We're a small start-up that puts a talking robot on reception desks and trade-fair tables, and our first hosts are waiting. I need a tabletop social robot: it rolls about on wheels, wears a tablet as its face, turns to whoever speaks, nods, and gestures with two arms. Count on ten a year. We'd like the first ones in use soon and will keep changing details as hosts report back.

It works indoors among cups, leaflets and curious people. Keep it under 720 mm tall and 7 kg, with a base no more than 300 mm wide or deep. It should drive at about 0.2 m/s, stop by itself at the table's edge, notice things ahead and behind, and stand on a table that slopes 5°. Without driving, it must turn its face 120° to either side, and tip it 15° up and down. The hands should reach 250 mm from the shoulder and hold 50 g each. People will grab it, so the nod, shoulders, elbows and hands must take 2 N m. It runs two hours on a charge. One slap must stop all movement while the face stays on, and the battery must come out without dismantling the robot. The tablet is chosen: 228 x 154 x 8 mm, 425 g, with a 181 x 122 mm picture centred 2.5 mm above its middle. Seen from the front, the camera is 100.5 mm left of centre, the Micro-USB socket is in the right edge and the power key is on top.

We have a bench, hand tools and a few desktop printers. Around us are the usual job shops: machining, casting, sheet metal, moulding, industrial printing, wood, rubber and foam, springs, finishing and circuit boards, plus the hobby-robot and industrial catalogues.

## Design

**What the table and the visitors ask**

Adding up the pieces gives about 6.0 kg, so I size for 59 N. The centre of mass is estimated at 240 mm up and 33 mm ahead of the axle. With the arms forward, 50 g in each hand and the head down, it moves to 61 mm ahead. That pose governs braking and, with the torso turned aside, tipping. A straight arm held level governs the shoulders, and a visitor's 2 N m governs the brackets.

**A drum narrower than the limit**

The base is a drum 270 mm wide and 293 mm deep, with a half-round front and a flat back. A 300 mm drum would stand better, but the hands hang beside it. With an arm 10° out, the wrist servo's inner side is about 147 mm from the middle. A 300 mm drum reaches 150 mm and would touch it; mine reaches 135. At 14° out, twisting the upper arm would still turn that servo's tail into the drum, so the controller first swings a hanging arm 20° out.

Its depth uses nearly all of the 300 mm, because the front castors stand under its nose. With both 25 mm further back, 59 x 0.045 / 0.55 = 4.8 N forward at head height would overturn the robot in the worst pose; as it is, that takes 7.5 N.

**Rolling, and finding the edge**

Two 65 mm wheels at 60 rpm give π x 65 = 204 mm/s. On a 5° slope each needs 59 x sin 5° x 0.0325 / 2 = 0.08 N m, and the gear motors give 0.5.

Two ball castors stand 131 mm ahead of the axle. A rigid third castor behind could lift the wheels off an uneven table. Mine presses with about 2 N and gives 3 mm.

Six infrared sensors watch the table. Two look down 31 mm ahead of the front castors. Braking shifts weight off the wheels, so I estimate 15 mm to stop in the worst pose at friction 0.6, plus 2 mm for 10 ms of delay. Six ultrasonic modules, three ahead and three behind, look out 36 mm above the table.

**Turning to a visitor**

The neck pans ±60°, which falls short of 120°, so the torso turns ±90° as well. A servo directly on the waist axis would be simplest, but it would block the cables. I put it to one side and drive a 40-tooth gear from a 30-tooth pinion, module 1.5. The axis keeps a 25 mm bore, and 180° of torso takes 240° of the servo's 270°.

The waist gets 0.7 x 40/30 x 0.9 = 0.84 N m. With the arms out I estimate an inertia of 0.08 kg m²; reaching 60°/s in a quarter of a second takes 0.34 N m. A lug meets two posts at ±95°, before the servo runs out.

One 50 x 66 x 8 four-point bearing carries the upper body. A pair of ball bearings would do it too, but would need about twice the height.

**A head that balances**

The head's weight asks an estimated 0.31 N m when level and 0.55 N m at 20° down, close to the servo's lasting 0.7. A larger servo would add weight at the top, so a tension spring helps. At 20° down it is stretched 30.3 mm: 0.38 x 30.3 x 0.044 = 0.51 N m. Level, it gives 0.23 N m. The pan servo only turns the head about a vertical axis. Rubber buffers stop the tilt at 22° each way.

**Six joints an arm, one size of servo**

Pointing, waving and handing over need shoulder pitch and roll, upper arm twist, elbow, wrist and grip. All fifteen servos are one bought size, 0.7 N m lasting and 2 N m at stall.

Held level, the arm's own weight takes about 0.4 N m at the shoulder. The load adds 0.05 x 9.81 x 0.263 = 0.13 N m, so pitch and roll need 0.53 of 0.7. The elbow and the upper arm twist need at most about 0.2. The wrist turns about the forearm's own line and needs less. Gripping 50 g takes under 0.02 N m.

**Joints that people grab**

A bracket on the horn alone would bend the servo's output shaft. At roll, elbow, tilt and grip, a fork holds the horn on one side and a floating idler on the other. It is 0.3 mm wider than the servo, so it puts no end load on the gears.

Shoulder pitch and neck pan have room on one side only. There a turned hub in two 20 x 32 x 7 bearings carries the load. The servo hangs on the hub by its horn, and a thin link from its tail takes only torque: 2 / 0.042 = 48 N.

The upper arm twist and the wrist have neither. There the next bracket sits straight on the horn, and the servo's own output bearings take the bending. That saves a hub and two bearings at each, and leaves a weak spot.

The highest stress I find is in the shoulder yoke. At 2 N m of pitch its cheeks, 38 mm apart, push with 52 N each, 52 mm from the web. That twists the 23 x 2 mm web to about 90 MPa, against some 110 at yield.

**Metal carries, plastic covers**

At ten a year with changes coming, no piece should need its own mould. The drum, collar, hatch, covers and head are printed in nylon powder (PA12) and painted. Walls are 2.5 mm, and 2 mm in the head. The gears and jaws are printed too.

The frame is 5052-H32 aluminium sheet, 1 to 3 mm, laser-cut and bent at an inside radius of one thickness. The servo feet are 6 mm. A printed frame would be about forty times less stiff at equal thickness. Bearing housings and hubs are turned from 6061-T6, with each seat and its shoulder cut in one holding. The face plate is 2 mm white acrylic, laser-cut.

**Power, stop and leads**

The pack holds 11.1 x 5.2 = 57.7 Wh. At an average 25 W, two hours take 50. With every drive stalled the current is 15 x 1.5 + 2 x 1.9 = 26.3 A, behind a 30 A fuse.

The stop button faces up on the drum's rear top, so a slap goes down into the table. It cuts drive power through a transistor and a relay in series; the tablet and the controller stay on.

The loom rises through the waist. The arm leads from the torso run outside the arms in loops held at both ends: 165 mm long where 109 is spanned, and 170 where 129 is. The neck's loop is 105 mm for a span of 81. Their plugs take no pull. At each upper arm twist and wrist a short lead runs from servo to servo without a tie; its slack is to be tested.

**Building it and getting back in**

The chassis gets its motors, wheels, castors and battery first. Then come the board deck and the top deck with the waist, its mesh set on a feeler. The drum drops over them and is screwed from below. The torso frame, covers, arms and open head follow, and the face plate closes last.

For service, four screws open a hatch about 150 mm square. Two more from below free the battery, which leaves through it.

**Against the brief**

- Ten a year: met; no piece needs a mould. In use soon: open, until the brakes and ballast are designed and the shops have named delivery dates.
- Height: met, about 647 mm with the head right back.
- Base: met, 270 x 298 mm over the switch.
- Mass: open. I estimate 6.0 kg without the ballast and brakes, which have 1.0 kg between them; to be weighed with both.
- Tablet: met; a 208 x 134 mm window shows picture and camera.
- Speed: 0.20 m/s at 12 V, but about 0.19 at the pack's nominal 11.1 V, slightly short. It needs gear motors of at least 60 x 12 / 11.1 = 65 rpm at 12 V, which the controller holds to 0.2 m/s.
- Table edge: met going forward. On a level table even the worst pose uses only 17 of 31 mm. Down a 5° slope that pose would need about 45 mm: braking gives 0.2² / (2 x 0.015) = 1.33 m/s², and the slope takes back 0.86. The controller therefore drives forward only with the arms down. That leaves 0.2² / (2 x 0.010) - 0.86 = 1.14 m/s² on the slope, and needs about 20 mm. Slanting and backward approaches are to be tested.
- Noticing obstacles: to be tested.
- 5° slope: met against tipping, about 15° forward in the worst pose, and 11° sideways with the torso turned. Facing uphill with its arms back, it may settle on the rear castor. The wheels have no brake, so whether it stays put without power is to be tested. If it creeps, it can roll off the table, and needs self-locking worm gear motors instead; the present two end 12 mm apart, which leaves no room for brakes.
- Turning the face: met, 150° each way, but the arms must first swing out clear of the drum. Finding who speaks falls to the tablet's camera and microphone; how they place someone beside or behind the robot has to be worked out.
- Nod: met, ±20°.
- Reach and load: met, 281 mm and 50 g.
- 2 N m at the joints: to be tested, the shoulder yoke and the twist servos' horns first.
- Two hours: open. Without brakes a new pack meets it on paper, with 7.7 Wh spare, if measuring confirms the assumed 25 W. That leaves 3.8 W, under half a watt for each of the eight arm brakes, and small ones commonly take several. Each may therefore open only while its joint moves; whether the charge then lasts has to be worked out.
- Stop: missed with an arm raised; the rest is to be tested. The servos have no brakes, so the arms sag when power is cut. Shoulder pitch and roll, upper arm twist and elbow need brakes that close without power, the shoulder's for 2 x 0.53 = 1.1 N m, since they must also stop a falling arm and hold the brakes further out. The shoulder servos have 0.7 - 0.53 = 0.17 N m left to lift those; the brakes' weight, room and current have to be worked out.
- Battery: met, through the hatch.
- Curious people and cups: open. A stalled jaw presses on a finger with 2 / 0.030 = 67 N, so a torque limit for the servos has to be worked out, and the gaps at the joints checked for pinching. Spilt drinks are to be tested.

The weak spot is a push. About 59 x 0.098 / 0.55 = 10.5 N forward at head height overturns it, and 59 x 0.070 / 0.55 = 7.5 N in the worst pose. Sideways it takes 59 x 0.079 / 0.55 = 8.5 N. With the torso turned 90° the worst pose leans 28 mm that way, and 59 x 0.051 / 0.55 = 5.5 N is enough. Backward, 3.8 N rocks it and, once the rear castor has given its 3 mm, 59 x 0.090 / 0.55 = 9.7 N overturns it. That is the price of a tall body on a narrow drum. Ballast low in the drum must add to that within the 7 kg; how much has to be worked out, and the push tested.

The model that follows still has no ballast and no brakes. Please don't put it among visitors until the ballast, the arm brakes and the servos' torque limit are in and tested, the gaps at the joints are checked, and it has stayed put on the slope without power.

design.py (build123d, millimetres) builds the pieces and their assembly, and ends with product, the parts list, where each made piece names the folder of its shop programs. Its other words: bodies: what moves as one, the first standing still; joins: how the copies of a body hold; joints: a tree, each at 0 in the pose drawn; flexible: thin and springy; stops: copies that meet at the end of a range; couples: gears, screws, belts and cables; rolls: how it runs on the floor; springs: their two ends; cables: drawn only; order: each copy with the way it comes from, and how far; show: about six seconds of the product at work; along: threaded on before the wire is fixed; yearly: how many are made in a year; spec: the ratings, loads, sizes and flows of such a product; drives: what moves each axis; tools: tool points with their payload. Part 1 of 3:

FILE: design.py
"""Tabletop social robot with a tablet face: wheeled drum, turning torso, two six-servo arms, pan and tilt head."""

import math
from functools import cache

from build123d import *


NECK_PAN, NECK_TILT = -4, 18
ARM_POSE = {"left": dict(pitch=6, roll=14, twist=-5, elbow=3, wrist=-3), "right": dict(pitch=-1, roll=17, twist=-12, elbow=2, wrist=-40)}
SIDES = {"left": 1, "right": -1}

# Stock and holes
LEAF, THIN, SHEET, PLATE = 1, 1.5, 2, 3  # aluminium sheet; the inside bend radius is one thickness
WALL = 2.5  # printed shells
CLEAR_M2, CLEAR_M3, CLEAR_M4 = 2.3, 3.4, 4.5
CLINCH = {3: (4.2, 6.3, 1.5), 4: (5.4, 7.9, 2)}  # self-clinching nuts: shank, body, height
STUD_HOLE, STUD_H = 4.2, 8  # self-clinching standoff M3 x 8
LEAD_IN = 0.5
WASHER_T = 0.5  # ISO 7089 M3

# Servo and tablet leads are tied down on both sides of each free loop, so that no plug takes a pull
LEAD_D = 2.5
BUNDLES = {"Arm lead tie": 5.5, "Neck lead tie": 2 * LEAD_D, "Hand lead tie": 3}  # three leads, two, and one in a sleeve
TIE_STRAP, TIE_HEAD, TIE_EYE = (3.6, 1.2), (8.8, 4.6, 6.4), (4.4, 1.8)  # cable tie 3.6 x 150 with a screw eye: the eye's hole and thickness
PLAIN_TIE_STRAP, PLAIN_TIE_HEAD = (2.5, 1), (4.7, 5, 3.6)  # cable tie 2.5 x 100

# Bus servo: the output is its z axis, the tail points along y
SERVO_W, SERVO_T, SERVO_NOSE, SERVO_TAIL = 23, 30, 11, 37.5
HORN_D, HORN_T, HORN_PCD, HORN_Z = 21, 2.5, 15, 18
HORN_HOLES = [(HORN_PCD / 2, 0), (0, HORN_PCD / 2), (-HORN_PCD / 2, 0), (0, -HORN_PCD / 2)]  # servo horn, 4 x M2
HORN_PILOT, HORN_SPIGOT_L = 8, 0.8  # the horn's centre bore, and how far a spigot enters it
TAIL_HOLE_X, TAIL_HOLE_Y, NOSE_HOLE_Y = 8, 34, -7.5
TAIL_HOLES = [(-TAIL_HOLE_X, TAIL_HOLE_Y), (TAIL_HOLE_X, TAIL_HOLE_Y)]
NOSE_HOLES = [(-TAIL_HOLE_X, NOSE_HOLE_Y), (TAIL_HOLE_X, NOSE_HOLE_Y)]  # on the back only
CORNER_HOLES = NOSE_HOLES + TAIL_HOLES
FLANK_HOLES_Y = (6, 19)
CASE_THREAD = 6.5
SOCKET_Y, SOCKET_Z = 28, -9  # a keyed bus socket in each flank
FOOT_T, FOOT_SINK = 6, 4.7
FOOT_TIE_Y = 30  # the lead tie's screw
# Yokes, caps and thumbs are wider than the servo by FORK_PLAY, and the horn's side is the datum. The idler slides 1 mm on its
# journal: it goes in pushed home, and its screws draw it out to its cheek, so that a fork puts no end load on the gears
FORK_PLAY = 0.3
IDLER_Z = HORN_Z + FORK_PLAY

# Pivot of each shoulder and of the neck: a hub in two ball bearings bears the link. The servo hangs on the hub by its horn,
# and a thin link from its tail to the frame takes its torque and nothing else
PIVOT_BEARING = (20, 32, 7)  # 6804
PIVOT_RINGS = 2 * PIVOT_BEARING[2]
PIVOT_SEAT, PIVOT_FLANGE, PIVOT_FLANGE_T, PIVOT_BORE = PIVOT_BEARING[0] + 0.01, 23.5, 5, 6  # the seat is k6
PIVOT_STACK = SHEET + PIVOT_RINGS + PIVOT_FLANGE_T  # from the horn to the yoke
PIVOT_HOUSING = dict(flange=47, flange_t=6, body=36, length=16, shoulder=28.5, pcd=40)
PIVOT_END_PLAY, PIVOT_LEAD_IN, PIVOT_SCREW_ANGLE = 0.1, 0.3, 30
LINK_EYE, LINK_W = (24, 42), 4  # the torque link's anchor about the servo's axis, and its strip
LINK_SLOT = (4.2, 3.2)  # the eye is long across the strip, where the servo settles, and close on its screw along it
LINK_SEAT, LINK_STUD = 10, 3  # a shoulder's link is clamped on a spacer this wide, which a shorter standoff centres

# Arms
SHOULDER_Z = 412
SHOULDER_YOKE, SHORT_YOKE, NECK_YOKE = 53, 29, 18  # from the web's outside to the hinge
YOKE_EYE = 7
CAP_REACH, CAP_LEG, CAP_NOTCH = 42, 12, 4  # the web's outside is CAP_REACH from the servo's axis
TWIST_LENGTH = FOOT_T + SERVO_T / 2 + HORN_Z
UPPER_ARM = 2 * CAP_REACH + TWIST_LENGTH
FOREARM = SHORT_YOKE + TWIST_LENGTH + CAP_REACH
HAND_W, HAND_L, GRIP_X, GRIP_Z, FINGER_SEAT = 41, 49, 8.5, -30, 2
JAW_PAD = (30, 12, 1.5)  # the two rubber pads meet when the hand is shut
THUMB_FLAT, FINGER_FLAT, JAW_END = GRIP_X - JAW_PAD[2], GRIP_X + JAW_PAD[2], GRIP_Z - JAW_PAD[1] / 2
THUMB_OUTLINE = [(-11, 0), (-13.5, -27), (-4, -HAND_L - 4), (THUMB_FLAT, JAW_END), (THUMB_FLAT, -14), (11, 0)]
FINGER_OUTLINE = [(11.5, 24), (14.5, 24), (22, -1), (27, -34), (19, -HAND_L - 3), (FINGER_FLAT, JAW_END), (FINGER_FLAT, JAW_END + JAW_PAD[1]), (13.5, -14), (11.5, -8)]

# Drum: a half circle in front and straight flanks
DRUM_R, DRUM_Y, DRUM_BACK = 135, -5, 153
DRUM_FOOT, DRUM_TOP, DRUM_EDGE = 8, 232, 5
DRUM_CORNER_FOOT, DRUM_CORNER_TOP = 35, 90  # the two rear corners
DRUM_OPENING = 96
DRUM_LUGS = [(s * x, y) for x, y in ((110, -67), (60, 144.5)) for s in (1, -1)]
SONAR_Z, SONAR_STEP, SONAR_PITCH, SONAR_CAN, SONAR_DEPTH = 36, 45, 22, 16, 12
SONAR_BOARD = (43, 20, 1.6)
SONAR_SCREWS = [(0, 7), (0, -7)]
HATCH, HATCH_Z, HATCH_GAP, LEDGE, LEDGE_T = 150, 131, 0.6, 6, 2  # a square way in to battery, board and drives
HATCH_SCREWS = [(x, z) for x in (-36, 36) for z in (-68, 68)]
PANEL = {"switch": (-22, 172), "socket": (22, 172)}  # x and z on the hatch
STOP_Y = 131  # the stop button faces up behind the collar, so that a slap goes into the table

# Chassis and decks
CHASSIS_Z = 11
CHASSIS_TOP = CHASSIS_Z + PLATE
POST_L = 100
POSTS = [(s * 64, y) for y in (-30, 88) for s in (1, -1)]
DECK_SIZE, DECK_Y = (146, 146, 9), 25
BOARD_DECK_Z = CHASSIS_TOP + POST_L
TOP_DECK_Z = BOARD_DECK_Z + SHEET + POST_L
WHEEL_D, WHEEL_W, RIM_D, AXLE_Y = 65, 24, 52, 42  # the axle lies 19 mm behind the rearmost centre of mass
MOTOR_X, MOTOR_D, MOTOR_SHAFT, MOTOR_SHAFT_L, MOTOR_FLAT = 72, 25, 4, 11.8, 1.5  # the gearbox's face; 25 mm gear motor, 4 mm shaft
MOTOR_HOLES = [(-8.5, 0), (8.5, 0)]  # 2 x M3 at 17 mm
MOUNT_W, MOUNT_FOOT = 48, 24
MOUNT_HOLES = [(-18, -13), (18, -13)]
HUB_OUT, HUB_D, HUB_L, HUB_SPIGOT, HUB_PCD, SET_SCREW_Z = 4.5, 22, 10, 8, 15, 3.5
WHEEL_WEB, WHEEL_IN = 3, 8.5
HUB_BORE_L = MOTOR_SHAFT_L - HUB_OUT  # the shaft's end seats in the blind bore
CASTOR_X, CASTOR_Y = 46, -89
CASTORS = {f"{side} castor": (s * CASTOR_X, CASTOR_Y) for side, s in SIDES.items()}
CASTOR_BALL, CASTOR_CUP, CASTOR_RIM, CASTOR_PCD, CASTOR_OUT = 15, 24, 46, 36, 9.5
# The rear castor is sprung: it presses on the table with only 2 N, which leaves the weight on the wheels, and gives when the front castors climb
REAR_CASTOR_Y, STEM_SEAT, STEM_L, PLUNGER = 110, 21.5, 15, (10, 35)  # the plunger is a hexagon standoff: across flats, length
CASTOR_DROOP, CASTOR_BUMP, GUIDE_PLAY = 1, 3, 0.4
CASTOR_SPRING = dict(wire=1, outer=15, active_coils=5, free_length=16.5, fitted_length=14)  # 0.64 N/mm
GUIDE_SCREWS = [(-21, 0), (21, 0)]
# Floor sensors: where each looks down, and which way it points. One runs straight ahead of each front castor, so that an edge is seen
# SENSOR_LEAD early at any angle. At worst (arms forward with 50 g each, head down, friction 0.6) the wheels bear 28 N, and the robot
# stops from 0.2 m/s in 15 mm, and 2 more for 10 ms of delay; with the arms hanging they bear 41 N, and it stops in 10 + 2.
# Down a 5 degree slope only the second is short enough, so the controller drives forward only with the arms down
SENSOR_LEAD = 31
LEFT_SENSORS = [(CASTOR_X, CASTOR_Y - SENSOR_LEAD, 105), (95, -85, 50), (118, 132, 130)]
FLOOR_SENSORS = [(-x, y, -turn) for x, y, turn in reversed(LEFT_SENSORS)] + LEFT_SENSORS
SENSOR_EAR = 14
BATTERY, BATTERY_Y = (70, 56, 38), -4  # six 18650 cells, 3S2P
BATTERY_SCREWS = [(-44, 0), (44, 0)]

# Boards
BOARD_T = 1.6
CONTROLLER, CONTROLLER_Y = (110, 130), 28
CONTROLLER_HOLES = [(x, y) for x in (-50, 50) for y in (-60, 60)] + [(-20, 3)]
FUSE_AT, FUSE_PEG = (-24, 43), 2.4  # the blade fuse's holder
# What is plugged after the drum is on lies along the rear edge, behind the hatch
CONTROLLER_PLUGS = {"battery": (-34, 54), "thermistor": (-21.5, 60), "switch": (-11.5, 60), "stop": (-1, 60), "sonar": (11, 60), "socket": (23, 60),
                    "loom": (-4, 3), "signal": (12, 3), "waist": (46, 10), "left motor": (49, -12), "right motor": (-49, -12),
                    **{f"floor {k + 1}": (-39 + 11.5 * k, -59.5) for k in range(len(FLOOR_SENSORS))}}
HUB_BOARD, HUB_BOARD_Z = (92, 56), 310
HUB_BOARD_HOLES = [(x, y) for x in (-41, 41) for y in (-23, 23)]
CHAINS = ["right hand", "right elbow", "right shoulder", "neck", "left shoulder", "left elbow", "left hand"]  # of two servos each
HUB_PLUGS = {"loom": (0, -17), "signal": (17, -19), "tablet": (29, -19), **{chain: (12 * k - 36, 12) for k, chain in enumerate(CHAINS)}}
SMALL_PLUG_H, PLUG_H, LATCH_PLUG_H, POWER_PLUG_H = 8, 9, 14, 17

# Collar and waist
COLLAR_R, COLLAR_TOP, COLLAR_GAP = 108, 250, 1.5
FLOOR_Z = COLLAR_TOP - 2 * PLATE  # the torso floor's underside
WAIST_BEARING = (50, 66, 8)  # thin section four-point bearing
WAIST_HOUSING = dict(outer=86, shoulder=61.5, floor=3, pcd=76)
WAIST_BEARING_Z = TOP_DECK_Z + PLATE + WAIST_HOUSING["floor"]
WAIST_FLANGE, WAIST_SPIGOT, WAIST_SPIGOT_L, WAIST_PCD, LOOM_BORE = 54.5, 30, 7, 42, 25
WAIST_SEAT = WAIST_BEARING[0] - 0.01  # h6
RING_PROUD = 0.1  # a ring stands above its seat, so that the retainer or clamp grips it
MODULE, GEAR_TEETH, PINION_TEETH, GEAR_FACE, BACKLASH = 1.5, 40, 30, 8, 0.3  # 180 degrees take 240 of the servo's 270
PINION_Y = MODULE * (GEAR_TEETH + PINION_TEETH) / 2
SLEEVE_D, SLEEVE_L = 8, 15  # metal sleeves carry the clamp screws' pull through the gear, and key it
GEAR_Z = WAIST_BEARING_Z - PLATE - SLEEVE_L
WAIST_STOP, WAIST_STOP_R, STOP_POST_L = 95, 48, 20  # a lug on the gear meets two posts before the servo or the loom runs out
LUG_W, LUG_T, LUG_ROOT, LUG_TIP = 12, 6, 15, 52  # it lies under the teeth, between two clamp screws, and leaves them their whole face
HANGER_L, MESH_SET = 50, 1  # the servo slides MESH_SET each way in the top deck, and is screwed down with the backlash on a feeler
HANGERS = [(s * 27, y) for y in (-9.5, 35.5) for s in (1, -1)]  # about the pinion
PINION_Z = TOP_DECK_Z - HANGER_L + SERVO_T / 2 + HORN_Z

# Torso
TORSO_W, TORSO_D, TORSO_TOP = 146, 130, 440
TORSO_CORNER, TORSO_BROW, TORSO_EDGE = 22, 22, 12
JOINT_OPENING = 50  # round the neck and each shoulder
COVER_SCREW_X, COVER_SCREW_Y, SIDE_SCREW_Z = 40.5, 19, 263
LEAD_HOLE, LEAD_HOLE_D = (36, 380), 10  # y and z where each arm's three leads leave the rear cover; their plugs pass
NECK_LEADS_Y, NECK_TIE_X = 33, 19  # the head's two leads are tied under the top plate, and leave it by a grommet behind the neck
GROMMET_HOLE, GROMMET_BORE, GROMMET_OD, GROMMET_LIP = 12, 8, 16, 2
UPRIGHT_X, UPRIGHT_FLANGE, UPRIGHT_HEAD_W, UPRIGHT_FOOT_W, UPRIGHT_NOTCH = 54, 28, 60, 84, 24
UPRIGHT_Z, TOP_PLATE_Z = FLOOR_Z + PLATE, TORSO_TOP - 2 * WALL - SHEET
FOOT_SCREW_X, FOOT_SCREW_Y, TOP_PLATE_SCREW_X = 43, 34, 31
BRACE_H, BRACE_LEG, BRACE_Y, BRACE_SCREW_Z = 70, 22, 15.5, 27
SHOULDER_X = UPRIGHT_X + PIVOT_RINGS + PIVOT_FLANGE_T + SHOULDER_YOKE

# Neck
TILT_Z = TOP_PLATE_Z + PIVOT_FLANGE_T + NECK_YOKE
PAN_HORN_Z = TOP_PLATE_Z - PIVOT_RINGS - SHEET
LINK_POST = TOP_PLATE_Z - PAN_HORN_Z + HORN_Z - SERVO_T / 2 - LEAF
# A spring from a lever on the neck to a post in the head takes the head's weight: 0.51 of 0.55 N m at 20 degrees down, 0.23 of
# 0.31 N m level. The gears' drag holds the rest without power, and the lever meets a rubber buffer at TILT_STOP each way
LEVER_L, LEVER_TIP, HOOK_HOLE, SPRING_POST, TILT_STOP = 44, 6, 2.5, (-40, 66), 22  # the post's y and z in the head
LEVER_X = IDLER_Z + SHEET  # the lever's inner side
BUFFER_R = 37.5  # from the tilt axis
RUBBER_FOOT_D, RUBBER_FOOT_D2, RUBBER_FOOT_H = 12, 10, 6  # the buffers
RUBBER_FOOT_HOLE, RUBBER_FOOT_SINK, RUBBER_FOOT_SEAT, RUBBER_FOOT_WASHER = 3.3, 6.8, 2.2, 8.4
BUFFER_ANGLE = TILT_STOP + 15
BUFFERS = [(s * BUFFER_R * math.sin(math.radians(BUFFER_ANGLE)), BUFFER_R * math.cos(math.radians(BUFFER_ANGLE))) for s in (1, -1)]
LEVER_EYE = (LEVER_L * math.sin(math.radians(-NECK_TILT)), LEVER_L * math.cos(math.radians(NECK_TILT)))
HEAD_SPRING = dict(wire=0.8, outer=9, active_coils=17, free_length=30, fitted_length=round(math.dist(LEVER_EYE, SPRING_POST), 1))  # 0.38 N/mm

# Head, about the tilt axis
HEAD_W, HEAD_H, HEAD_D, HEAD_CORNER, HEAD_WALL = 266, 164, 142, 17, 2
FACE_Y, FACE_Z, CROWN_R, NAPE_R, CHIN_DROP = -70, 96, 139, 22, 6
HEAD_RIM, RIM_SEAM, FACE_PLATE_T, FACE_GAP = 3, 5, 2, 0.4
WINDOW = (208, 134)
FACE_SCREW_X, FACE_SCREW_Z = 122.5, 67
TABLET, DISPLAY, DISPLAY_RISE = (228, 154, 8), (181, 122), 2.5  # the display down to its navigation bar
TABLET_Y = FACE_Y + FACE_PLATE_T
POWER_KEY_X = -75  # on the tablet's top edge
PAD, PAD_SQUEEZE = (30, 14, 3), 1
PADS = [(x, z) for x in (-90, 90) for z in (-66, 66)]
CRADLE_T = 3
CRADLE_Y = TABLET_Y + TABLET[2] + PAD[2] - PAD_SQUEEZE
CRADLE_SCREWS = [(x, z) for x in (-123, 123) for z in (-35, 35)]
NECK_PAD_Z, NECK_SCREW_X, NECK_SCREW_Y, NECK_SCREW_SEAT = 17, 30, 17, 13.5
# The head's leads rise through a window with round edges, and flex in a loop behind the tilt servo
NECK_WINDOW_W, NECK_WINDOW_Y, NECK_WINDOW_RIM, NECK_WINDOW_EDGE = 2 * (LEVER_X + SHEET + 1), (-17, 54), 6, 2.5
LEAD_GUARD, LEAD_GUARD_AT = (14, 5, 28), (21, 32, 12)  # one behind each head bracket
HEAD_TIE, TIE_BAR = (20, 51), 4  # y and z where they are tied under a fin, and the fin's bar under the tie's slot

ON = (Align.CENTER, Align.CENTER, Align.MIN)
UNDER = (Align.CENTER, Align.CENTER, Align.MAX)
CUT = Mode.SUBTRACT


def frame(origin, y_dir, z_dir):
    return Location(Plane(origin, x_dir=Vector(y_dir).cross(Vector(z_dir)), z_dir=z_dir))


def bolt_circle(pcd, count=4, start=45):
    turns = [math.radians(start + 360 * k / count) for k in range(count)]
    return [(pcd / 2 * math.cos(a), pcd / 2 * math.sin(a)) for a in turns]


def shifted(spots, x, y):
    return [(u + x, v + y) for u, v in spots]


def corner_radius(z):
    """The drum's rear corners widen from the foot to the top."""
    return DRUM_CORNER_FOOT + (DRUM_CORNER_TOP - DRUM_CORNER_FOOT) * (z - DRUM_FOOT) / (DRUM_TOP - 2 * DRUM_EDGE - DRUM_FOOT)


def sonar_places():
    """Three modules look ahead; three more look back."""
    r = corner_radius(SONAR_Z)
    seats = [((0, DRUM_Y), DRUM_R, a) for a in (-SONAR_STEP, 0, SONAR_STEP)]
    seats += [((DRUM_R - r, DRUM_BACK - r), r - 0.6, 180 - SONAR_STEP), ((0, 0), DRUM_BACK, 180), ((r - DRUM_R, DRUM_BACK - r), r - 0.6, 180 + SONAR_STEP)]
    return [Pos(*centre, SONAR_Z) * Rot(0, 0, turn) * frame((0, 0.2 - reach, 0), (0, 0, 1), (0, -1, 0)) for centre, reach, turn in seats]


def panel_place(name):
    x, z = PANEL[name]
    return frame((x, DRUM_BACK, z), (0, 0, 1), (0, 1, 0))


HATCH_AT = frame((0, DRUM_BACK, HATCH_Z), (0, 0, 1), (0, 1, 0))
STOP_AT = Pos(0, STOP_Y, DRUM_TOP)


def castor_screws():
    return [shifted(bolt_circle(CASTOR_PCD, 3, 90), *centre) for centre in CASTORS.values()]


def sensor_places():
    """Each on its screw, with the optics SENSOR_EAR further out."""
    return [Pos(x, y) * Rot(0, 0, turn) * Pos(0, SENSOR_EAR) for x, y, turn in FLOOR_SENSORS]


def pivot_screws():
    return bolt_circle(PIVOT_HOUSING["pcd"], 2, PIVOT_SCREW_ANGLE) + bolt_circle(PIVOT_HOUSING["pcd"], 2, -PIVOT_SCREW_ANGLE)


def tie_bundle(piece):
    """Where a tie holds its leads: y from its screw, and z above its seat."""
    return BUNDLES[piece] / 2 + TIE_HEAD[1] + TIE_EYE[0], (BUNDLES[piece] + TIE_STRAP[1] + TIE_HEAD[2]) / 2


NECK_TIE = (NECK_TIE_X, NECK_LEADS_Y - tie_bundle("Neck lead tie")[0])


GEAR_SCREWS, HUB_SCREWS = bolt_circle(WAIST_PCD), bolt_circle(WAIST_PCD, start=0)  # into the waist hub from below, and from above


def waist_stops():
    turn = math.radians(WAIST_STOP) + math.asin((LUG_W + SLEEVE_D) / 2 / WAIST_STOP_R)
    return [(s * WAIST_STOP_R * math.sin(turn), -WAIST_STOP_R * math.cos(turn)) for s in (1, -1)]


# ---------------------------------------------------------------- outer bodies and shared sketches


def drum_plan(z, inset, corner):
    r, back = DRUM_R - inset, DRUM_BACK - inset
    with BuildSketch(Plane.XY.offset(z)) as plan:
        with BuildLine():
            ThreePointArc((-r, DRUM_Y), (0, DRUM_Y - r), (r, DRUM_Y))
            FilletPolyline((r, DRUM_Y), (r, back), (-r, back), (-r, DRUM_Y), radius=corner - inset)
        make_face()
    return plan.sketch


@cache
def drum_body(inset):
    shoulder = DRUM_TOP - 2 * DRUM_EDGE
    with BuildPart() as drum:
        loft([drum_plan(DRUM_FOOT, inset, DRUM_CORNER_FOOT), drum_plan(shoulder, inset, DRUM_CORNER_TOP)], ruled=True)
        extrude(drum_plan(shoulder, inset, DRUM_CORNER_TOP), amount=2 * DRUM_EDGE - inset, dir=(0, 0, 1))
        fillet(drum.edges().group_by(Axis.Z)[-1], DRUM_EDGE - inset)
    return drum.part


@cache
def torso_body(inset):
    """Upright walls; at the top the chest and the back roll away further than the flanks, and meet the corners in a mitre."""
    height = TORSO_TOP - COLLAR_TOP - inset
    with BuildPart() as torso:
        with BuildSketch(Plane.XY.offset(COLLAR_TOP)):
            RectangleRounded(TORSO_W - 2 * inset, TORSO_D - 2 * inset, TORSO_CORNER - inset)
        extrude(amount=height)
        fillet(torso.edges().group_by(Axis.Z)[-1], TORSO_EDGE - inset)
        with BuildSketch(Plane.YZ):
            with Locations((0, COLLAR_TOP)):
                Rectangle(TORSO_D - 2 * inset, height, align=(Align.CENTER, Align.MIN))
            fillet(vertices().group_by(Axis.Y)[-1], TORSO_BROW - inset)
        extrude(amount=TORSO_W, both=True, mode=Mode.INTERSECT)
    return torso.part


@cache
def head_body(inset):
    back, top, chin = FACE_Y + HEAD_D, FACE_Z + HEAD_H / 2, FACE_Z - HEAD_H / 2
    with BuildPart() as head:
        with BuildSketch(Plane.YZ):
            with BuildLine():
                crown = CenterArc((back - CROWN_R, top - CROWN_R), CROWN_R - inset, 0, 90)
                Polyline(crown @ 1, (FACE_Y, top - inset), (FACE_Y, chin + inset), (back - inset, chin - CHIN_DROP + inset), crown @ 0)
            make_face()
            fillet(vertices().sort_by(Axis.Y)[0], NAPE_R - inset)
        extrude(amount=HEAD_W / 2 - inset, both=True)
        fillet([e for e in head.edges() if abs(e.center().X) > HEAD_W / 4 and e.center().Y > FACE_Y + 0.1], HEAD_CORNER - inset)
    return head.part


def channel(inside, height, t):
    """Section of a bent U in the YZ plane: the web's outside on z = 0, the legs up."""
    with BuildSketch(Plane.YZ) as section:
        with Locations((0, height)):
            RectangleRounded(inside + 2 * t, 2 * height, 2 * t)
            RectangleRounded(inside, 2 * (height - t), t, mode=CUT)
        Rectangle(inside + 2 * t, height, align=(Align.CENTER, Align.MIN), mode=Mode.INTERSECT)
    return section.sketch


def angle(foot, height, t):
    """Section of a bent L in the YZ plane: the heel at the origin, the foot along -y, the leg up."""
    with BuildSketch(Plane.YZ) as section:
        with Locations((-foot, height)):
            RectangleRounded(2 * foot, 2 * height, 2 * t)
            RectangleRounded(2 * (foot - t), 2 * (height - t), t, mode=CUT)
        Rectangle(foot, height, align=(Align.MAX, Align.MIN), mode=Mode.INTERSECT)
    return section.sketch


def gear_outline(teeth):
    """Involute spur gear, 20 degrees, with a tooth on the x axis."""
    pitch, pressure = MODULE * teeth / 2, math.radians(20)
    base, tip, root = pitch * math.cos(pressure), pitch + MODULE, pitch - 1.25 * MODULE
    involute = lambda r: math.sqrt(max(r * r / base ** 2 - 1, 0)) - math.acos(min(base / r, 1))
    half = lambda r: (math.pi * MODULE - BACKLASH) / (4 * pitch) + involute(pitch) - involute(r)
    polar = lambda r, a: (r * math.cos(a), r * math.sin(a))
    with BuildSketch() as outline:
        with BuildLine():
            for k in range(teeth):
                at, step = 2 * math.pi * k / teeth, 2 * math.pi / teeth
                rise, fall = ([polar(r, at + way * half(r)) for r in (root, pitch, tip)] for way in (-1, 1))
                ThreePointArc(*rise)
                Line(rise[2], fall[2])
                ThreePointArc(*fall)
                Line(fall[0], polar(root, at + step - half(root)))
        make_face()
    return outline.sketch


# ---------------------------------------------------------------- base


def hatch_block(grow):
    with BuildPart() as block:
        with BuildSketch(Plane(HATCH_AT).offset(1)):
            RectangleRounded(HATCH + 2 * grow, HATCH + 2 * grow, 12 + grow)
        extrude(amount=-25)
    return block.part


def make_drum():
    with BuildPart() as opening:
        add(hatch_block(0))
        add(drum_body(WALL), mode=CUT)
    with BuildPart() as fittings:
        add(hatch_block(LEDGE))  # the hatch lies on a ledge with four lugs
        add(hatch_block(-LEDGE), mode=CUT)
        add(drum_body(WALL + LEDGE_T), mode=CUT)
        with Locations(HATCH_AT), Locations(*[(x, math.copysign(HATCH / 2 - 4, z)) for x, z in HATCH_SCREWS]):
            Box(14, 18, WALL + 9, align=UNDER)
        with Locations(*sonar_places()), Locations((0, 0, -SONAR_DEPTH)):  # sonar holders
            Box(SONAR_BOARD[0], SONAR_BOARD[1] + 2, SONAR_DEPTH, align=ON)
        with Locations(*[(x, y, CHASSIS_TOP) for x, y in DRUM_LUGS]):  # the chassis seats on these
            Cylinder(8, 10, align=ON)
    with BuildPart() as room:
        add(drum_body(WALL))
        add(fittings.part, mode=CUT)
    with BuildPart() as drum:
        add(drum_body(0))
        add(room.part, mode=CUT)
        with Locations((0, 0, DRUM_TOP)):
            Cylinder(DRUM_OPENING / 2, 4 * WALL, mode=CUT)
        with Locations(STOP_AT):  # 16 mm panel hole
            Cylinder(8.1, 4 * WALL, mode=CUT)
        with Locations(*[(x, y, CHASSIS_TOP) for x, y in DRUM_LUGS]):
            Cylinder(2, 7, align=ON, mode=CUT)
        with Locations(*sonar_places()), Locations((0, 0, -SONAR_DEPTH)):
            with GridLocations(SONAR_PITCH, 0, 2, 1):
                Cylinder(SONAR_CAN / 2 + 0.25, SONAR_DEPTH + 4, align=ON, mode=CUT)
            with Locations(*SONAR_SCREWS):
                Cylinder(0.85, 7, align=ON, mode=CUT)
        add(opening.part, mode=CUT)
        with Locations(HATCH_AT), Locations(*HATCH_SCREWS):
            Cylinder(2, WALL + 7, align=UNDER, mode=CUT)
    return drum.part


def make_hatch():
    with BuildPart() as hatch:
        add(drum_body(0))
        add(hatch_block(-HATCH_GAP), mode=Mode.INTERSECT)
        add(drum_body(WALL), mode=CUT)
        with BuildSketch(Plane(HATCH_AT).offset(-1)):  # ribs
            with GridLocations(100, 0, 2, 1):
                Rectangle(2, 120)
            with Locations((0, -2), (0, -54)):
                Rectangle(100, 2)
        extrude(amount=-9)
        with Locations(HATCH_AT), Locations(*HATCH_SCREWS):
            Cylinder(CLEAR_M3 / 2 + 0.3, 4 * WALL, mode=CUT)
        with Locations(panel_place("switch")):  # rocker switch cut-out
            Box(19.2, 13, 4 * WALL, mode=CUT)
        with Locations(panel_place("socket")):
            Cylinder(4.15, 4 * WALL, mode=CUT)
        with BuildSketch(Plane(HATCH_AT)):  # vents
            with Locations((0, -26)), GridLocations(9, 0, 9, 1):
                SlotOverall(30, 3.5, rotation=90)
        extrude(amount=2 * WALL, both=True, mode=CUT)
    return hatch.part


def chassis_nuts():
    mounts = [(s * (MOTOR_X + SHEET + v), AXLE_Y + u) for s in (1, -1) for u, v in MOUNT_HOLES]
    return mounts + shifted(GUIDE_SCREWS, 0, REAR_CASTOR_Y) + [(at.position.X, at.position.Y) for at in sensor_places()]


def make_chassis():
    with BuildPart() as chassis:
        extrude(drum_plan(0, WALL + 1, corner_radius(CHASSIS_TOP)), amount=PLATE, dir=(0, 0, 1))
        with BuildSketch():
            with Locations((0, AXLE_Y)), GridLocations(2 * (MOTOR_X + HUB_OUT + HUB_L - WHEEL_IN) + WHEEL_W, 0, 2, 1):
                RectangleRounded(WHEEL_W + 5, WHEEL_D - 3, 3)
            with Locations(*CASTORS.values(), (0, REAR_CASTOR_Y)):
                Circle(CASTOR_CUP / 2 + 0.5)
            with Locations(*chassis_nuts(), *sum(castor_screws(), [])):
                Circle(CLINCH[3][0] / 2)
            for at, (x, y, _) in zip(sensor_places(), FLOOR_SENSORS):  # the optics look through notches; the two front sensors lie along the rim
                along_rim = abs(x) == CASTOR_X
                with Locations(at * Pos(0, -SENSOR_EAR)), Locations((-math.copysign(7.5, x), 0) if along_rim else (0, -6)):
                    RectangleRounded(*((24, 12) if along_rim else (9, 24)), 1.5)
            with Locations(*POSTS):
                Circle(CLEAR_M4 / 2)
            with Locations(*DRUM_LUGS, *shifted(BATTERY_SCREWS, 0, BATTERY_Y)):
                Circle(CLEAR_M3 / 2 + 0.2)
            for y, count in ((CASTOR_Y, 3), (60, 5)):  # air comes in here
                with Locations((0, y)), GridLocations(12, 0, count, 1):
                    SlotOverall(44, 7, rotation=90)
            with Locations((0, -9), (0, 114)), GridLocations(2 * 78, 0, 2, 1), GridLocations(12, 0, 3, 1):
                SlotOverall(30, 7, rotation=90)
        extrude(amount=PLATE, mode=CUT)
    return chassis.part


def make_castor_shim():
    with BuildPart() as shim:
        with BuildSketch():
            Circle(CASTOR_RIM / 2)
            Circle(CASTOR_CUP / 2 + 0.5, mode=CUT)
            with PolarLocations(CASTOR_PCD / 2, 3):
                Circle(CLEAR_M3 / 2, mode=CUT)
        extrude(amount=THIN)
    return shim.part


def make_castor_guide():
    """A tower over the rear castor: room for its cup, a seat for the spring, and a hexagon in which the plunger slides."""
    cup, spring = STEM_SEAT + CASTOR_BUMP - CHASSIS_TOP, STEM_SEAT + CASTOR_SPRING["fitted_length"] - CHASSIS_TOP
    height = STEM_SEAT + PLUNGER[1] - CASTOR_DROOP - CHASSIS_TOP
    with BuildPart() as guide:
        with BuildSketch():
            SlotOverall(2 * GUIDE_SCREWS[1][0] + 11, 14)
            with Locations(*GUIDE_SCREWS):
                Circle(CLEAR_M3 / 2, mode=CUT)
        extrude(amount=PLATE)
        Cylinder(CASTOR_CUP / 2 + 0.5 + WALL, cup + WALL, align=ON)
        Cylinder(CASTOR_SPRING["outer"] / 2 + 0.6 + WALL, height, align=ON)
        Cylinder(CASTOR_CUP / 2 + 0.5, cup, align=ON, mode=CUT)
        Cylinder(CASTOR_SPRING["outer"] / 2 + 0.6, spring, align=ON, mode=CUT)
        with BuildSketch():
            RegularPolygon((PLUNGER[0] + GUIDE_PLAY) / 2, 6, major_radius=False, rotation=30)
        extrude(amount=height, mode=CUT)
        with Locations((0, 0, spring)):  # lead-in
            Cone(PLUNGER[0] / 2 + 1.1, PLUNGER[0] / 2 + 0.1, 1, align=ON, mode=CUT)
    return guide.part


def coil(wire, outer, fitted_length, **_):
    with BuildPart() as spring:
        Cylinder(outer / 2, fitted_length, align=ON)
        Cylinder(outer / 2 - wire, fitted_length, align=ON, mode=CUT)
    return spring.part


def make_castor_spring():
    return coil(**CASTOR_SPRING)


def deck_outline():
    with BuildSketch() as outline:
        with Locations((0, DECK_Y)):
            RectangleRounded(*DECK_SIZE)
        with Locations(*POSTS):
            Circle(CLEAR_M4 / 2, mode=CUT)
    return outline.sketch


def make_board_deck():
    with BuildPart() as deck:
        extrude(deck_outline(), amount=SHEET)
        with BuildSketch():
            with Locations((0, CONTROLLER_Y)):
                with Locations((0, 31)):
                    RectangleRounded(104, 40, 10)
                with Locations((0, -29)):
                    RectangleRounded(104, 48, 10)
                with Locations(*CONTROLLER_HOLES):
                    Circle(STUD_HOLE / 2)
        extrude(amount=SHEET, mode=CUT)
    return deck.part


def make_top_deck():
    with BuildPart() as deck:
        extrude(deck_outline(), amount=PLATE)
        with BuildSketch():
            Circle(WAIST_FLANGE / 2 + 2)
            with Locations(*bolt_circle(WAIST_HOUSING["pcd"])):
                Circle(CLINCH[3][0] / 2)
            with Locations(*waist_stops()):
                Circle(CLINCH[4][0] / 2)
            with Locations(*shifted(HANGERS, 0, PINION_Y)):
                SlotCenterToCenter(2 * MESH_SET, CLEAR_M3, rotation=90)
            with Locations((0, 68)):  # the pinion is seen through this window
                RectangleRounded(36, 40, 6)
            with Locations((0, 52)), GridLocations(100, 0, 2, 1):
                RectangleRounded(24, 50, 6)
        extrude(amount=PLATE, mode=CUT)
    return deck.part


def make_motor_mount():
    axle = WHEEL_D / 2 - CHASSIS_TOP
    with BuildPart() as mount:
        extrude(angle(MOUNT_FOOT, axle + MOTOR_D / 2, SHEET), amount=MOUNT_W / 2, both=True)
        chamfer(mount.edges().filter_by(Axis.Y).group_by(Axis.Z)[-1], 8)
        with Locations(*MOUNT_HOLES):
            Cylinder(CLEAR_M3 / 2, SHEET, align=ON, mode=CUT)
        with BuildSketch(Plane.XZ):
            with Locations((0, axle)):
                Circle(3.6)  # centres the gearbox's 7 mm boss
                with Locations(*MOTOR_HOLES):
                    Circle(CLEAR_M3 / 2)
        extrude(amount=SHEET, mode=CUT)
    return mount.part


def make_wheel_hub():
    with BuildPart() as hub:
        Cylinder(HUB_D / 2, HUB_L, align=ON)
        Cylinder(HUB_SPIGOT / 2 - 0.05, HUB_L + WHEEL_WEB, align=ON)
        chamfer([e for e in hub.edges().filter_by(GeomType.CIRCLE) if e.radius > HUB_D / 2 - 1 or e.arc_center.Z > HUB_L + 1], LEAD_IN)
        with BuildSketch(Plane.XZ):  # reamed H7 as deep as the shaft goes; the drill's point lies beyond
            bore, drill = MOTOR_SHAFT / 2, MOTOR_SHAFT / 2 - 0.1
            Polygon((0, 0), (bore, 0), (bore, HUB_BORE_L), (drill, HUB_BORE_L), (drill, HUB_BORE_L + 0.6), (0, HUB_BORE_L + 1.3), align=None)
        revolve(axis=Axis.Z, mode=CUT)
        with Locations(*bolt_circle(HUB_PCD, 3, 270)):
            Cylinder(1.5, HUB_L, align=ON, mode=CUT)
        with Locations(frame((0, 0, SET_SCREW_Z), (0, 0, 1), (0, 1, 0))):
            Cylinder(1.5, HUB_D, align=ON, mode=CUT)
    return hub.part


def make_battery_holder():
    w, d, h = BATTERY[0], BATTERY[1], BATTERY[2] + PAD[2] - PAD_SQUEEZE  # it presses the pack onto two foam pads
    with BuildPart() as holder:
        with BuildSketch():
            RectangleRounded(w + 2 * WALL + 1, d + 2 * WALL + 1, WALL)
        extrude(amount=h + WALL)
        with BuildSketch():
            SlotOverall(2 * BATTERY_SCREWS[1][0] + 12, 16)
            with Locations(*BATTERY_SCREWS):  # inserts: it is undone from under the chassis, and leaves through the hatch
                Circle(2, mode=CUT)
        extrude(amount=2 * PLATE)
        Box(w + 1, d + 1, h, align=ON, mode=CUT)
        Box(w - 16, d + 20, h - 8, align=ON, mode=CUT)
        Box(w - 16, d - 16, h + WALL, align=ON, mode=CUT)
    return holder.part


def bare_board(size, holes):
    with BuildPart() as board:
        with BuildSketch():
            RectangleRounded(*size, 3)
            with Locations(*holes):
                Circle(1.6, mode=CUT)
        extrude(amount=BOARD_T)
    return board.part


def make_controller_board():
    with BuildPart() as board:
        add(bare_board(CONTROLLER, CONTROLLER_HOLES))
        with Locations(FUSE_AT):
            Cylinder(FUSE_PEG / 2, BOARD_T, align=ON, mode=CUT)
    return board.part


def make_hub_board():
    return bare_board(HUB_BOARD, HUB_BOARD_HOLES)


# ---------------------------------------------------------------- waist and pivots


def make_waist_housing():
    _, seat, width = WAIST_BEARING
    floor = WAIST_HOUSING["floor"]
    with BuildPart() as housing:
        Cylinder(WAIST_HOUSING["outer"] / 2, floor + width - RING_PROUD, align=ON)
        Cylinder(WAIST_HOUSING["shoulder"] / 2, floor, align=ON, mode=CUT)
        with Locations((0, 0, floor)):
            Cylinder(seat / 2, width, align=ON, mode=CUT)  # H7 seat
        chamfer([e for e in housing.edges().filter_by(GeomType.CIRCLE) if abs(e.arc_center.Z - floor) > 0.1], LEAD_IN)
        with Locations(*bolt_circle(WAIST_HOUSING["pcd"])):
            Cylinder(CLEAR_M3 / 2, floor + width, align=ON, mode=CUT)
    return housing.part


def flat_ring(outer, bore, t, holes, hole):
    with BuildPart() as ring:
        with BuildSketch():
            Circle(outer / 2)
            Circle(bore / 2, mode=CUT)
            with Locations(*holes):
                Circle(hole / 2, mode=CUT)
        extrude(amount=t)
    return ring.part


def make_waist_retainer():
    return flat_ring(WAIST_HOUSING["outer"], WAIST_HOUSING["shoulder"] + 0.5, THIN, bolt_circle(WAIST_HOUSING["pcd"]), CLEAR_M3)


def make_waist_clamp():
    """Draws the bearing's inner ring against the hub's shoulder."""
    return flat_ring(WAIST_FLANGE, WAIST_SPIGOT + 0.4, PLATE, GEAR_SCREWS, CLEAR_M4)


WAIST_SEAT_Z, WAIST_SHOULDER_Z = WAIST_SPIGOT_L + RING_PROUD, WAIST_SPIGOT_L + WAIST_BEARING[2]
WAIST_HUB_L = FLOOR_Z - WAIST_BEARING_Z + WAIST_SPIGOT_L
WAIST_THREAD, WAIST_DRILLED = 9, 11.5


def make_waist_hub():
    with BuildPart() as hub:
        Cylinder(WAIST_SPIGOT / 2, WAIST_HUB_L, align=ON)  # centres the gear
        with Locations((0, 0, WAIST_HUB_L)):
            Cylinder(WAIST_SEAT / 2, WAIST_HUB_L - WAIST_SEAT_Z, align=UNDER)
            Cylinder(WAIST_FLANGE / 2, WAIST_HUB_L - WAIST_SHOULDER_Z, align=UNDER)
        Cylinder(LOOM_BORE / 2, WAIST_HUB_L, align=ON, mode=CUT)
        rims = hub.edges().filter_by(GeomType.CIRCLE).group_by(Axis.Z)
        chamfer([*rims[0], rims[1].sort_by(SortBy.RADIUS)[-1], *rims[-1]], LEAD_IN)
        with Locations((0, 0, WAIST_SEAT_Z)), Locations(*GEAR_SCREWS):
            Cylinder(2, WAIST_DRILLED, align=ON, mode=CUT)
        with Locations((0, 0, WAIST_HUB_L)), Locations(*HUB_SCREWS):
            Cylinder(2, WAIST_DRILLED, align=UNDER, mode=CUT)
    return hub.part


def make_waist_gear():
    pocket = WAIST_SPIGOT_L - PLATE + 1
    with BuildPart() as gear:
        extrude(gear_outline(GEAR_TEETH), amount=GEAR_FACE)
        Cylinder(WAIST_FLANGE / 2, SLEEVE_L, align=ON)
        with BuildSketch():  # the stop lug
            with Locations((0, -LUG_ROOT)):
                RectangleRounded(LUG_W, LUG_TIP - LUG_ROOT, 2, align=(Align.CENTER, Align.MAX))
        extrude(amount=-LUG_T)
        with Locations((0, 0, SLEEVE_L)):
            Cylinder(WAIST_SPIGOT / 2 + 0.1, pocket, align=UNDER, mode=CUT)
        Cylinder(LOOM_BORE / 2, SLEEVE_L, align=ON, mode=CUT)
        rims = [e for e in gear.edges().filter_by(GeomType.CIRCLE) if e.is_closed and e.radius < WAIST_SPIGOT / 2 + 1]
        chamfer([e for e in rims if abs(e.arc_center.Z - SLEEVE_L + pocket) > 0.1], LEAD_IN)
        with Locations(*GEAR_SCREWS):
            Cylinder(SLEEVE_D / 2 + 0.05, SLEEVE_L, align=ON, mode=CUT)
        with Locations((0, MODULE * GEAR_TEETH / 2 - 1.5)):  # timing mark on the tooth that meets the pinion's, with the servo centred
            Cylinder(0.7, 0.6, align=ON, mode=CUT)
    return gear.part


PINION_WEB, PINION_BOSS = 4, 30


def make_waist_pinion():
    lift = GEAR_Z - PINION_Z
    with BuildPart() as pinion:
        with BuildSketch(Plane.XY.offset(lift)):
            add(gear_outline(PINION_TEETH))
        extrude(amount=GEAR_FACE)
        Cylinder(PINION_BOSS / 2, lift, align=ON)
        Cylinder(HORN_PILOT / 2 - 0.1, HORN_SPIGOT_L, align=UNDER)  # centres it on the horn
        Cylinder(PIVOT_BORE / 2, 2 * HORN_SPIGOT_L, mode=CUT)
        Cylinder(PIVOT_BORE / 2, PINION_WEB, align=ON, mode=CUT)
        with Locations((0, 0, PINION_WEB)):
            Cylinder(PIVOT_FLANGE / 2 + 0.5, lift + GEAR_FACE, align=ON, mode=CUT)
        with Locations(*HORN_HOLES):
            Cylinder(CLEAR_M2 / 2, PINION_WEB, align=ON, mode=CUT)
        with Locations((0, -PINION_BOSS / 2 - 3)), Locations((0, 0, lift), (0, 0, lift + GEAR_FACE)):  # timing marks, on a gap
            Cylinder(1, 1.2, mode=CUT)
    return pinion.part


def make_pivot_housing():
    """Its open end lies on the frame's sheet, which keeps the bearings in."""
    size, depth = PIVOT_HOUSING, PIVOT_RINGS + PIVOT_END_PLAY
    with BuildPart() as housing:
        Cylinder(size["flange"] / 2, size["flange_t"], align=ON)
        Cylinder(size["body"] / 2, size["length"], align=ON)
        Cylinder(PIVOT_BEARING[1] / 2, depth, align=ON, mode=CUT)  # H7 seat
        Cylinder(size["shoulder"] / 2, size["length"], align=ON, mode=CUT)
        rims = housing.edges().filter_by(GeomType.CIRCLE).group_by(Axis.Z)
        chamfer([*rims[0], *rims[-1]], LEAD_IN)
        with Locations(*pivot_screws()):
            Cylinder(1.5, size["flange_t"], align=ON, mode=CUT)
    return housing.part


PIVOT_SEAT_Z = SHEET + RING_PROUD


def make_pivot_hub():
    """The horn's face is z = 0; a spigot reaches through the washer into the horn."""
    with BuildPart() as hub:
        with Locations((0, 0, PIVOT_STACK)):
            Cylinder(PIVOT_FLANGE / 2, PIVOT_FLANGE_T, align=UNDER)
            Cylinder(PIVOT_SEAT / 2, PIVOT_STACK - PIVOT_SEAT_Z, align=UNDER)
            Cylinder(HORN_PILOT / 2 - 0.02, PIVOT_STACK + HORN_SPIGOT_L, align=UNDER)
            Cylinder(PIVOT_BORE / 2, PIVOT_STACK + HORN_SPIGOT_L, align=UNDER, mode=CUT)
        rims = hub.edges().filter_by(GeomType.CIRCLE).group_by(Axis.Z)
        chamfer([rims[k].sort_by(SortBy.RADIUS)[-1] for k in (0, 1, -1)], PIVOT_LEAD_IN)
        with Locations(*HORN_HOLES):
            Cylinder(CLEAR_M2 / 2, PIVOT_STACK, align=ON, mode=CUT)
    return hub.part


def make_horn_washer():
    """Clamps a pivot's inner rings; on the pinion it spreads the screws' load."""
    return flat_ring(PIVOT_FLANGE, HORN_PILOT + 0.3, SHEET, HORN_HOLES, CLEAR_M2)


def make_torque_link():
    """Stiff along its strip, which lies round the servo's axis, and soft every other way."""
    eye, reach = LINK_EYE
    with BuildPart() as link:
        with BuildSketch():
            with Locations((-1, TAIL_HOLE_Y)):
                RectangleRounded(2 * TAIL_HOLE_X + 10, 7, 2)
            with Locations((-TAIL_HOLE_X - 3.5, (TAIL_HOLE_Y + reach) / 2)):
                RectangleRounded(5, reach - TAIL_HOLE_Y + LINK_W, 1.5)
            with Locations(((eye - TAIL_HOLE_X - 3.5) / 2, reach)):
                Rectangle(eye + TAIL_HOLE_X + 3.5, LINK_W)
            with Locations(LINK_EYE):
                Circle(4.5)
            fillet(vertices().filter_by_position(Axis.X, -TAIL_HOLE_X - 1.1, -TAIL_HOLE_X - 0.9), 1)
            with Locations(LINK_EYE):  # this screw is tightened last
                SlotOverall(*LINK_SLOT, rotation=90, mode=CUT)
            with Locations(*TAIL_HOLES):
                Circle(CLEAR_M2 / 2, mode=CUT)
        extrude(amount=LEAF)
    return link.part


def make_link_spacer():
    """Fills the gap between a shoulder's torque link and the upright, and is the link's seat."""
    with BuildPart() as spacer:
        with BuildSketch():
            Circle(LINK_SEAT / 2)
            Circle(CLEAR_M4 / 2, mode=CUT)
        extrude(amount=SHEET)
    return spacer.part


def make_waist_servo_plate():
    with BuildPart() as plate:
        with BuildSketch():
            with Locations((0, (HANGERS[0][1] + HANGERS[2][1]) / 2)):
                RectangleRounded(66, 57, 6)
            with Locations(*HANGERS):
                Circle(CLEAR_M3 / 2, mode=CUT)
            with Locations(*CORNER_HOLES):
                Circle(CLEAR_M2 / 2, mode=CUT)
        extrude(amount=SHEET)
    return plate.part


# ---------------------------------------------------------------- torso

FOOT_SCREWS = [(s * FOOT_SCREW_X, t * FOOT_SCREW_Y) for s in (1, -1) for t in (1, -1)]
COVER_SCREWS = [(s * COVER_SCREW_X, t * COVER_SCREW_Y) for s in (1, -1) for t in (1, -1)]
TOP_PLATE_SCREWS = [(s * TOP_PLATE_SCREW_X, t * COVER_SCREW_Y) for s in (1, -1) for t in (1, -1)]
COLLAR_SCREWS = [(s * 14, t * 37) for s in (1, -1) for t in (1, -1)]
FLOOR_SIZE = (2 * UPRIGHT_X + 6, UPRIGHT_FOOT_W + 8, 6)


def side_screw_places(y):
    return [frame((s * TORSO_W / 2, y, SIDE_SCREW_Z), (0, 0, 1), (s, 0, 0)) for s in (1, -1)]


def make_collar():
    height = COLLAR_TOP - DRUM_TOP - COLLAR_GAP
    with BuildPart() as collar:
        Cylinder(COLLAR_R, height, align=UNDER)
        fillet(collar.edges().group_by(Axis.Z)[-1], 2)
        with Locations((0, 0, -PLATE)):
            Cylinder(COLLAR_R - WALL, height, align=UNDER, mode=CUT)
            with BuildSketch(Plane.XY.offset(-PLATE)):  # a rim round the torso floor, and ribs
                with PolarLocations((COLLAR_R - 1) / 2, 8, start_angle=22.5):
                    Rectangle(COLLAR_R - 1, 2)
                RectangleRounded(FLOOR_SIZE[0] + 6, FLOOR_SIZE[1] + 6, FLOOR_SIZE[2] + 3)
                RectangleRounded(FLOOR_SIZE[0] + 1, FLOOR_SIZE[1] + 1, FLOOR_SIZE[2] + 0.5, mode=CUT)
        extrude(amount=-8)
        with GridLocations(TORSO_W - 2 * WALL - 9, 2 * COVER_SCREW_Y, 2, 2):  # lugs for the covers
            Box(9, 14, SIDE_SCREW_Z - COLLAR_TOP + 6, align=ON)
        with Locations((0, 0, -COLLAR_TOP)), Locations(*side_screw_places(COVER_SCREW_Y), *side_screw_places(-COVER_SCREW_Y)):
            Cylinder(2, WALL + 7, align=UNDER, mode=CUT)
        with BuildSketch():  # the uprights pass through it and stand on the floor
            with GridLocations(2 * UPRIGHT_X - UPRIGHT_FLANGE, 0, 2, 1):
                RectangleRounded(UPRIGHT_FLANGE + 2, UPRIGHT_FOOT_W + 2, 1)
            Rectangle(2 * UPRIGHT_X, WAIST_PCD + 14)
            with Locations(*COLLAR_SCREWS):
                Circle(CLEAR_M3 / 2 + 0.2)
        extrude(amount=-PLATE, mode=CUT)
    return collar.part

def make_torso_floor():
    with BuildPart() as floor:
        with BuildSketch():
            RectangleRounded(*FLOOR_SIZE)
            Circle(LOOM_BORE / 2, mode=CUT)
            with Locations(*HUB_SCREWS):
                Circle(CLEAR_M4 / 2, mode=CUT)
            with Locations(*FOOT_SCREWS):
                Circle(CLINCH[4][0] / 2, mode=CUT)
            with Locations(*COLLAR_SCREWS):
                Circle(CLINCH[3][0] / 2, mode=CUT)
        extrude(amount=PLATE)
    return floor.part


UPRIGHT_NUTS = [(UPRIGHT_X - x, y) for x, y in COVER_SCREWS[:2] + TOP_PLATE_SCREWS[:2]]


def make_upright():
    """A channel that stands on the torso floor, flanges inward; its web's outside is x = 0, and z is counted from the floor."""
    height, shoulder, brace = (z - UPRIGHT_Z for z in (TOP_PLATE_Z, SHOULDER_Z, HUB_BOARD_Z))
    with BuildPart() as upright:
        with BuildSketch(Plane.XZ):
            RectangleRounded(2 * UPRIGHT_FLANGE, height, 2 * SHEET, align=(Align.MIN, Align.MIN))
            with Locations((SHEET, SHEET)):
                RectangleRounded(2 * UPRIGHT_FLANGE, height - 2 * SHEET, SHEET, align=(Align.MIN, Align.MIN), mode=CUT)
            Rectangle(UPRIGHT_FLANGE, height, align=(Align.MIN, Align.MIN), mode=Mode.INTERSECT)
        extrude(amount=UPRIGHT_FOOT_W / 2, both=True)
        with BuildSketch(Plane.YZ):
            notch = height - 2 * SHEET - 0.5  # the top flange is two tabs, so that no bend runs by the shoulder's hole
            half = [(UPRIGHT_FOOT_W / 2, 0), (UPRIGHT_FOOT_W / 2, 12), (UPRIGHT_HEAD_W / 2, brace), (UPRIGHT_HEAD_W / 2, height), (UPRIGHT_NOTCH / 2, height), (UPRIGHT_NOTCH / 2, notch)]
            Polygon(*half, *[(-y, z) for y, z in reversed(half)], align=None)
        extrude(amount=UPRIGHT_FLANGE, mode=Mode.INTERSECT)
        with BuildSketch(Plane.YZ):
            with Locations((0, shoulder)):
                Circle(PIVOT_HOUSING["shoulder"] / 2)
                with Locations(*pivot_screws()):
                    Circle(CLEAR_M3 / 2)
                with Locations((LINK_EYE[0], -LINK_EYE[1])):
                    Circle(STUD_HOLE / 2)
                with Locations((0, -TAIL_HOLE_Y - 6)):  # a driver reaches the servo's tail screws
                    Circle(14)
            with Locations((0, brace)):
                Circle(17)
                with GridLocations(0, 2 * BRACE_SCREW_Z, 1, 2):
                    Circle(CLEAR_M3 / 2 + 0.2)
        extrude(amount=SHEET, mode=CUT)
        with BuildSketch():  # slots: the brace sets the uprights' distance
            with Locations(*[(UPRIGHT_X - FOOT_SCREW_X, s * FOOT_SCREW_Y) for s in (1, -1)]):
                SlotCenterToCenter(1, CLEAR_M4 + 0.3)
        extrude(amount=SHEET, mode=CUT)
        with Locations((0, 0, height)), Locations(*UPRIGHT_NUTS):
            Cylinder(CLINCH[3][0] / 2, SHEET, align=UNDER, mode=CUT)
    return upright.part


def make_frame_brace():
    """A channel between the uprights that stops them swaying and carries the hub board; it is fitted legs forward, with its x axis down."""
    with BuildPart() as brace:
        extrude(channel(2 * (UPRIGHT_X - SHEET - THIN), BRACE_LEG, THIN), amount=BRACE_H / 2, both=True)
        with BuildSketch():
            RectangleRounded(32, 64, 10)
            with Locations(*[(y, x) for x, y in HUB_BOARD_HOLES]):
                Circle(STUD_HOLE / 2)
        extrude(amount=THIN, mode=CUT)
        with BuildSketch(Plane.XZ):
            with Locations((0, BRACE_Y)), GridLocations(2 * BRACE_SCREW_Z, 0, 2, 1):
                Circle(CLINCH[3][0] / 2)
        extrude(amount=UPRIGHT_X, both=True, mode=CUT)
    return brace.part


def make_top_plate():
    """Ties the uprights, and carries the neck's pivot; the pan servo's tail points forward."""
    with BuildPart() as plate:
        with BuildSketch():
            RectangleRounded(2 * UPRIGHT_X - 2, 96, 16)
            Circle(PIVOT_HOUSING["shoulder"] / 2, mode=CUT)
            with Locations(*pivot_screws(), (-LINK_EYE[0], -LINK_EYE[1])):
                Circle(CLEAR_M3 / 2, mode=CUT)
            with Locations(*COVER_SCREWS, *TOP_PLATE_SCREWS):
                Circle(CLEAR_M3 / 2 + 0.3, mode=CUT)
            with Locations((0, NECK_LEADS_Y)):
                Circle(GROMMET_HOLE / 2, mode=CUT)
            with Locations(NECK_TIE):
                Circle(CLINCH[3][0] / 2, mode=CUT)
        extrude(amount=SHEET)
    return plate.part


def torso_cover(side):
    """The half of the torso's skin that lies toward side * y."""
    with BuildPart() as cover:
        add(torso_body(0))
        add(torso_body(WALL), mode=CUT)
        split(bisect_by=Plane((0, side * 0.1, 0), z_dir=(0, side, 0)))
        with Locations((0, side * COVER_SCREW_Y, TORSO_TOP)), GridLocations(2 * COVER_SCREW_X, 0, 2, 1):
            Cylinder(5, 2 * WALL, align=UNDER)
            Cylinder(CLEAR_M3 / 2 + 0.2, 2 * WALL, align=UNDER, mode=CUT)
        with Locations(*side_screw_places(side * COVER_SCREW_Y)):
            Cylinder(CLEAR_M3 / 2 + 0.2, 4 * WALL, mode=CUT)
        with Locations((0, 0, TORSO_TOP)):
            Cylinder(JOINT_OPENING / 2, 4 * WALL, mode=CUT)
        with Locations((0, 0, SHOULDER_Z)), GridLocations(TORSO_W, 0, 2, 1):
            Cylinder(JOINT_OPENING / 2, 2 * TORSO_EDGE, rotation=(0, 90, 0), mode=CUT)
    return cover.part


def make_front_cover():
    return torso_cover(-1)


def make_rear_cover():
    with BuildPart() as cover:
        add(torso_cover(1))
        with Locations((0, *LEAD_HOLE)):
            Cylinder(LEAD_HOLE_D / 2, 2 * TORSO_W, rotation=(0, 90, 0), mode=CUT)
        with BuildSketch(Plane.XY.offset(TORSO_TOP)):  # the head's leads leave by this notch
            SlotCenterToCenter(2 * NECK_LEADS_Y, GROMMET_OD + 2, rotation=90)
        extrude(amount=-2 * WALL, mode=CUT)
        with BuildSketch(Plane.XZ.offset(-TORSO_D / 2)):  # vents
            with Locations((0, 385)), GridLocations(0, 9, 1, 5):
                SlotOverall(60, 3.5)
        extrude(amount=2 * WALL, both=True, mode=CUT)
    return cover.part


# ---------------------------------------------------------------- arms


def horn_seat(plane):
    with BuildSketch(plane) as holes:
        Circle(YOKE_EYE / 2)
        with Locations(*HORN_HOLES):
            Circle(CLEAR_M2 / 2)
    return holes.sketch


def yoke(reach):
    """A U that takes a servo between horn and idler, reach above its web."""
    with BuildPart() as part:
        extrude(channel(HORN_Z + IDLER_Z, reach + SERVO_W, SHEET), amount=SERVO_W / 2, both=True)
        with BuildSketch(Plane.XZ):
            SlotCenterToCenter(2 * reach, SERVO_W, rotation=90)
        extrude(amount=2 * HORN_Z, both=True, mode=Mode.INTERSECT)
        extrude(horn_seat(Plane.XY), amount=SHEET, mode=CUT)
        extrude(horn_seat(Plane.XZ.shift_origin((0, 0, reach))), amount=2 * HORN_Z, both=True, mode=CUT)
    return part.part


def make_shoulder_yoke():
    return yoke(SHOULDER_YOKE)


def make_short_yoke():
    return yoke(SHORT_YOKE)


def make_neck_yoke():
    return yoke(NECK_YOKE)


def make_servo_cap():
    with BuildPart() as cap:
        extrude(channel(SERVO_T + FORK_PLAY, CAP_LEG, THIN), amount=SERVO_W / 2, both=True)
        fillet(cap.edges().filter_by(Axis.Y).group_by(Axis.Z)[-1], 2.5)
        with GridLocations(0, SERVO_T, 1, 2):  # a notch through each bend
            Box(CAP_NOTCH, 5, 4, align=ON, mode=CUT)
        extrude(horn_seat(Plane.XY), amount=THIN, mode=CUT)
        with BuildSketch(Plane.XZ):
            with Locations(*[(x, CAP_REACH - y) for x, y in TAIL_HOLES]):
                Circle(CLEAR_M2 / 2)
        extrude(amount=SERVO_T, both=True, mode=CUT)
    return cap.part


def servo_outline():
    with BuildSketch() as outline:
        with Locations((0, (SERVO_TAIL - SERVO_NOSE) / 2)):
            RectangleRounded(SERVO_W, SERVO_TAIL + SERVO_NOSE, 2)
    return outline.sketch


def servo_foot_blank():
    with BuildPart() as blank:
        with BuildSketch():
            add(servo_outline())
            Circle(HORN_PILOT / 2, mode=CUT)
            with Locations((0, 17.5)):
                RectangleRounded(12, 13, 3, mode=CUT)
        extrude(amount=FOOT_T)
    return blank.part


def make_servo_foot():
    """Lies on a twist servo's back, on its four corner screws, and offers a horn's pattern to the bracket above."""
    with BuildPart() as foot:
        add(servo_foot_blank())
        with Locations(*HORN_HOLES):  # M2
            Cylinder(1, FOOT_T, align=ON, mode=CUT)
        with Locations((0, FOOT_TIE_Y)):  # M3
            Cylinder(1.5, FOOT_T, align=ON, mode=CUT)
        with Locations(*CORNER_HOLES):
            Cylinder(CLEAR_M2 / 2, FOOT_T, align=ON, mode=CUT)
            Cone(FOOT_SINK / 2, 0, FOOT_SINK / 2, align=ON, mode=CUT)
    return foot.part


def make_jaw_pad():
    with BuildPart() as pad:
        with BuildSketch():
            RectangleRounded(*JAW_PAD[:2], 2)
        extrude(amount=JAW_PAD[2])
    return pad.part
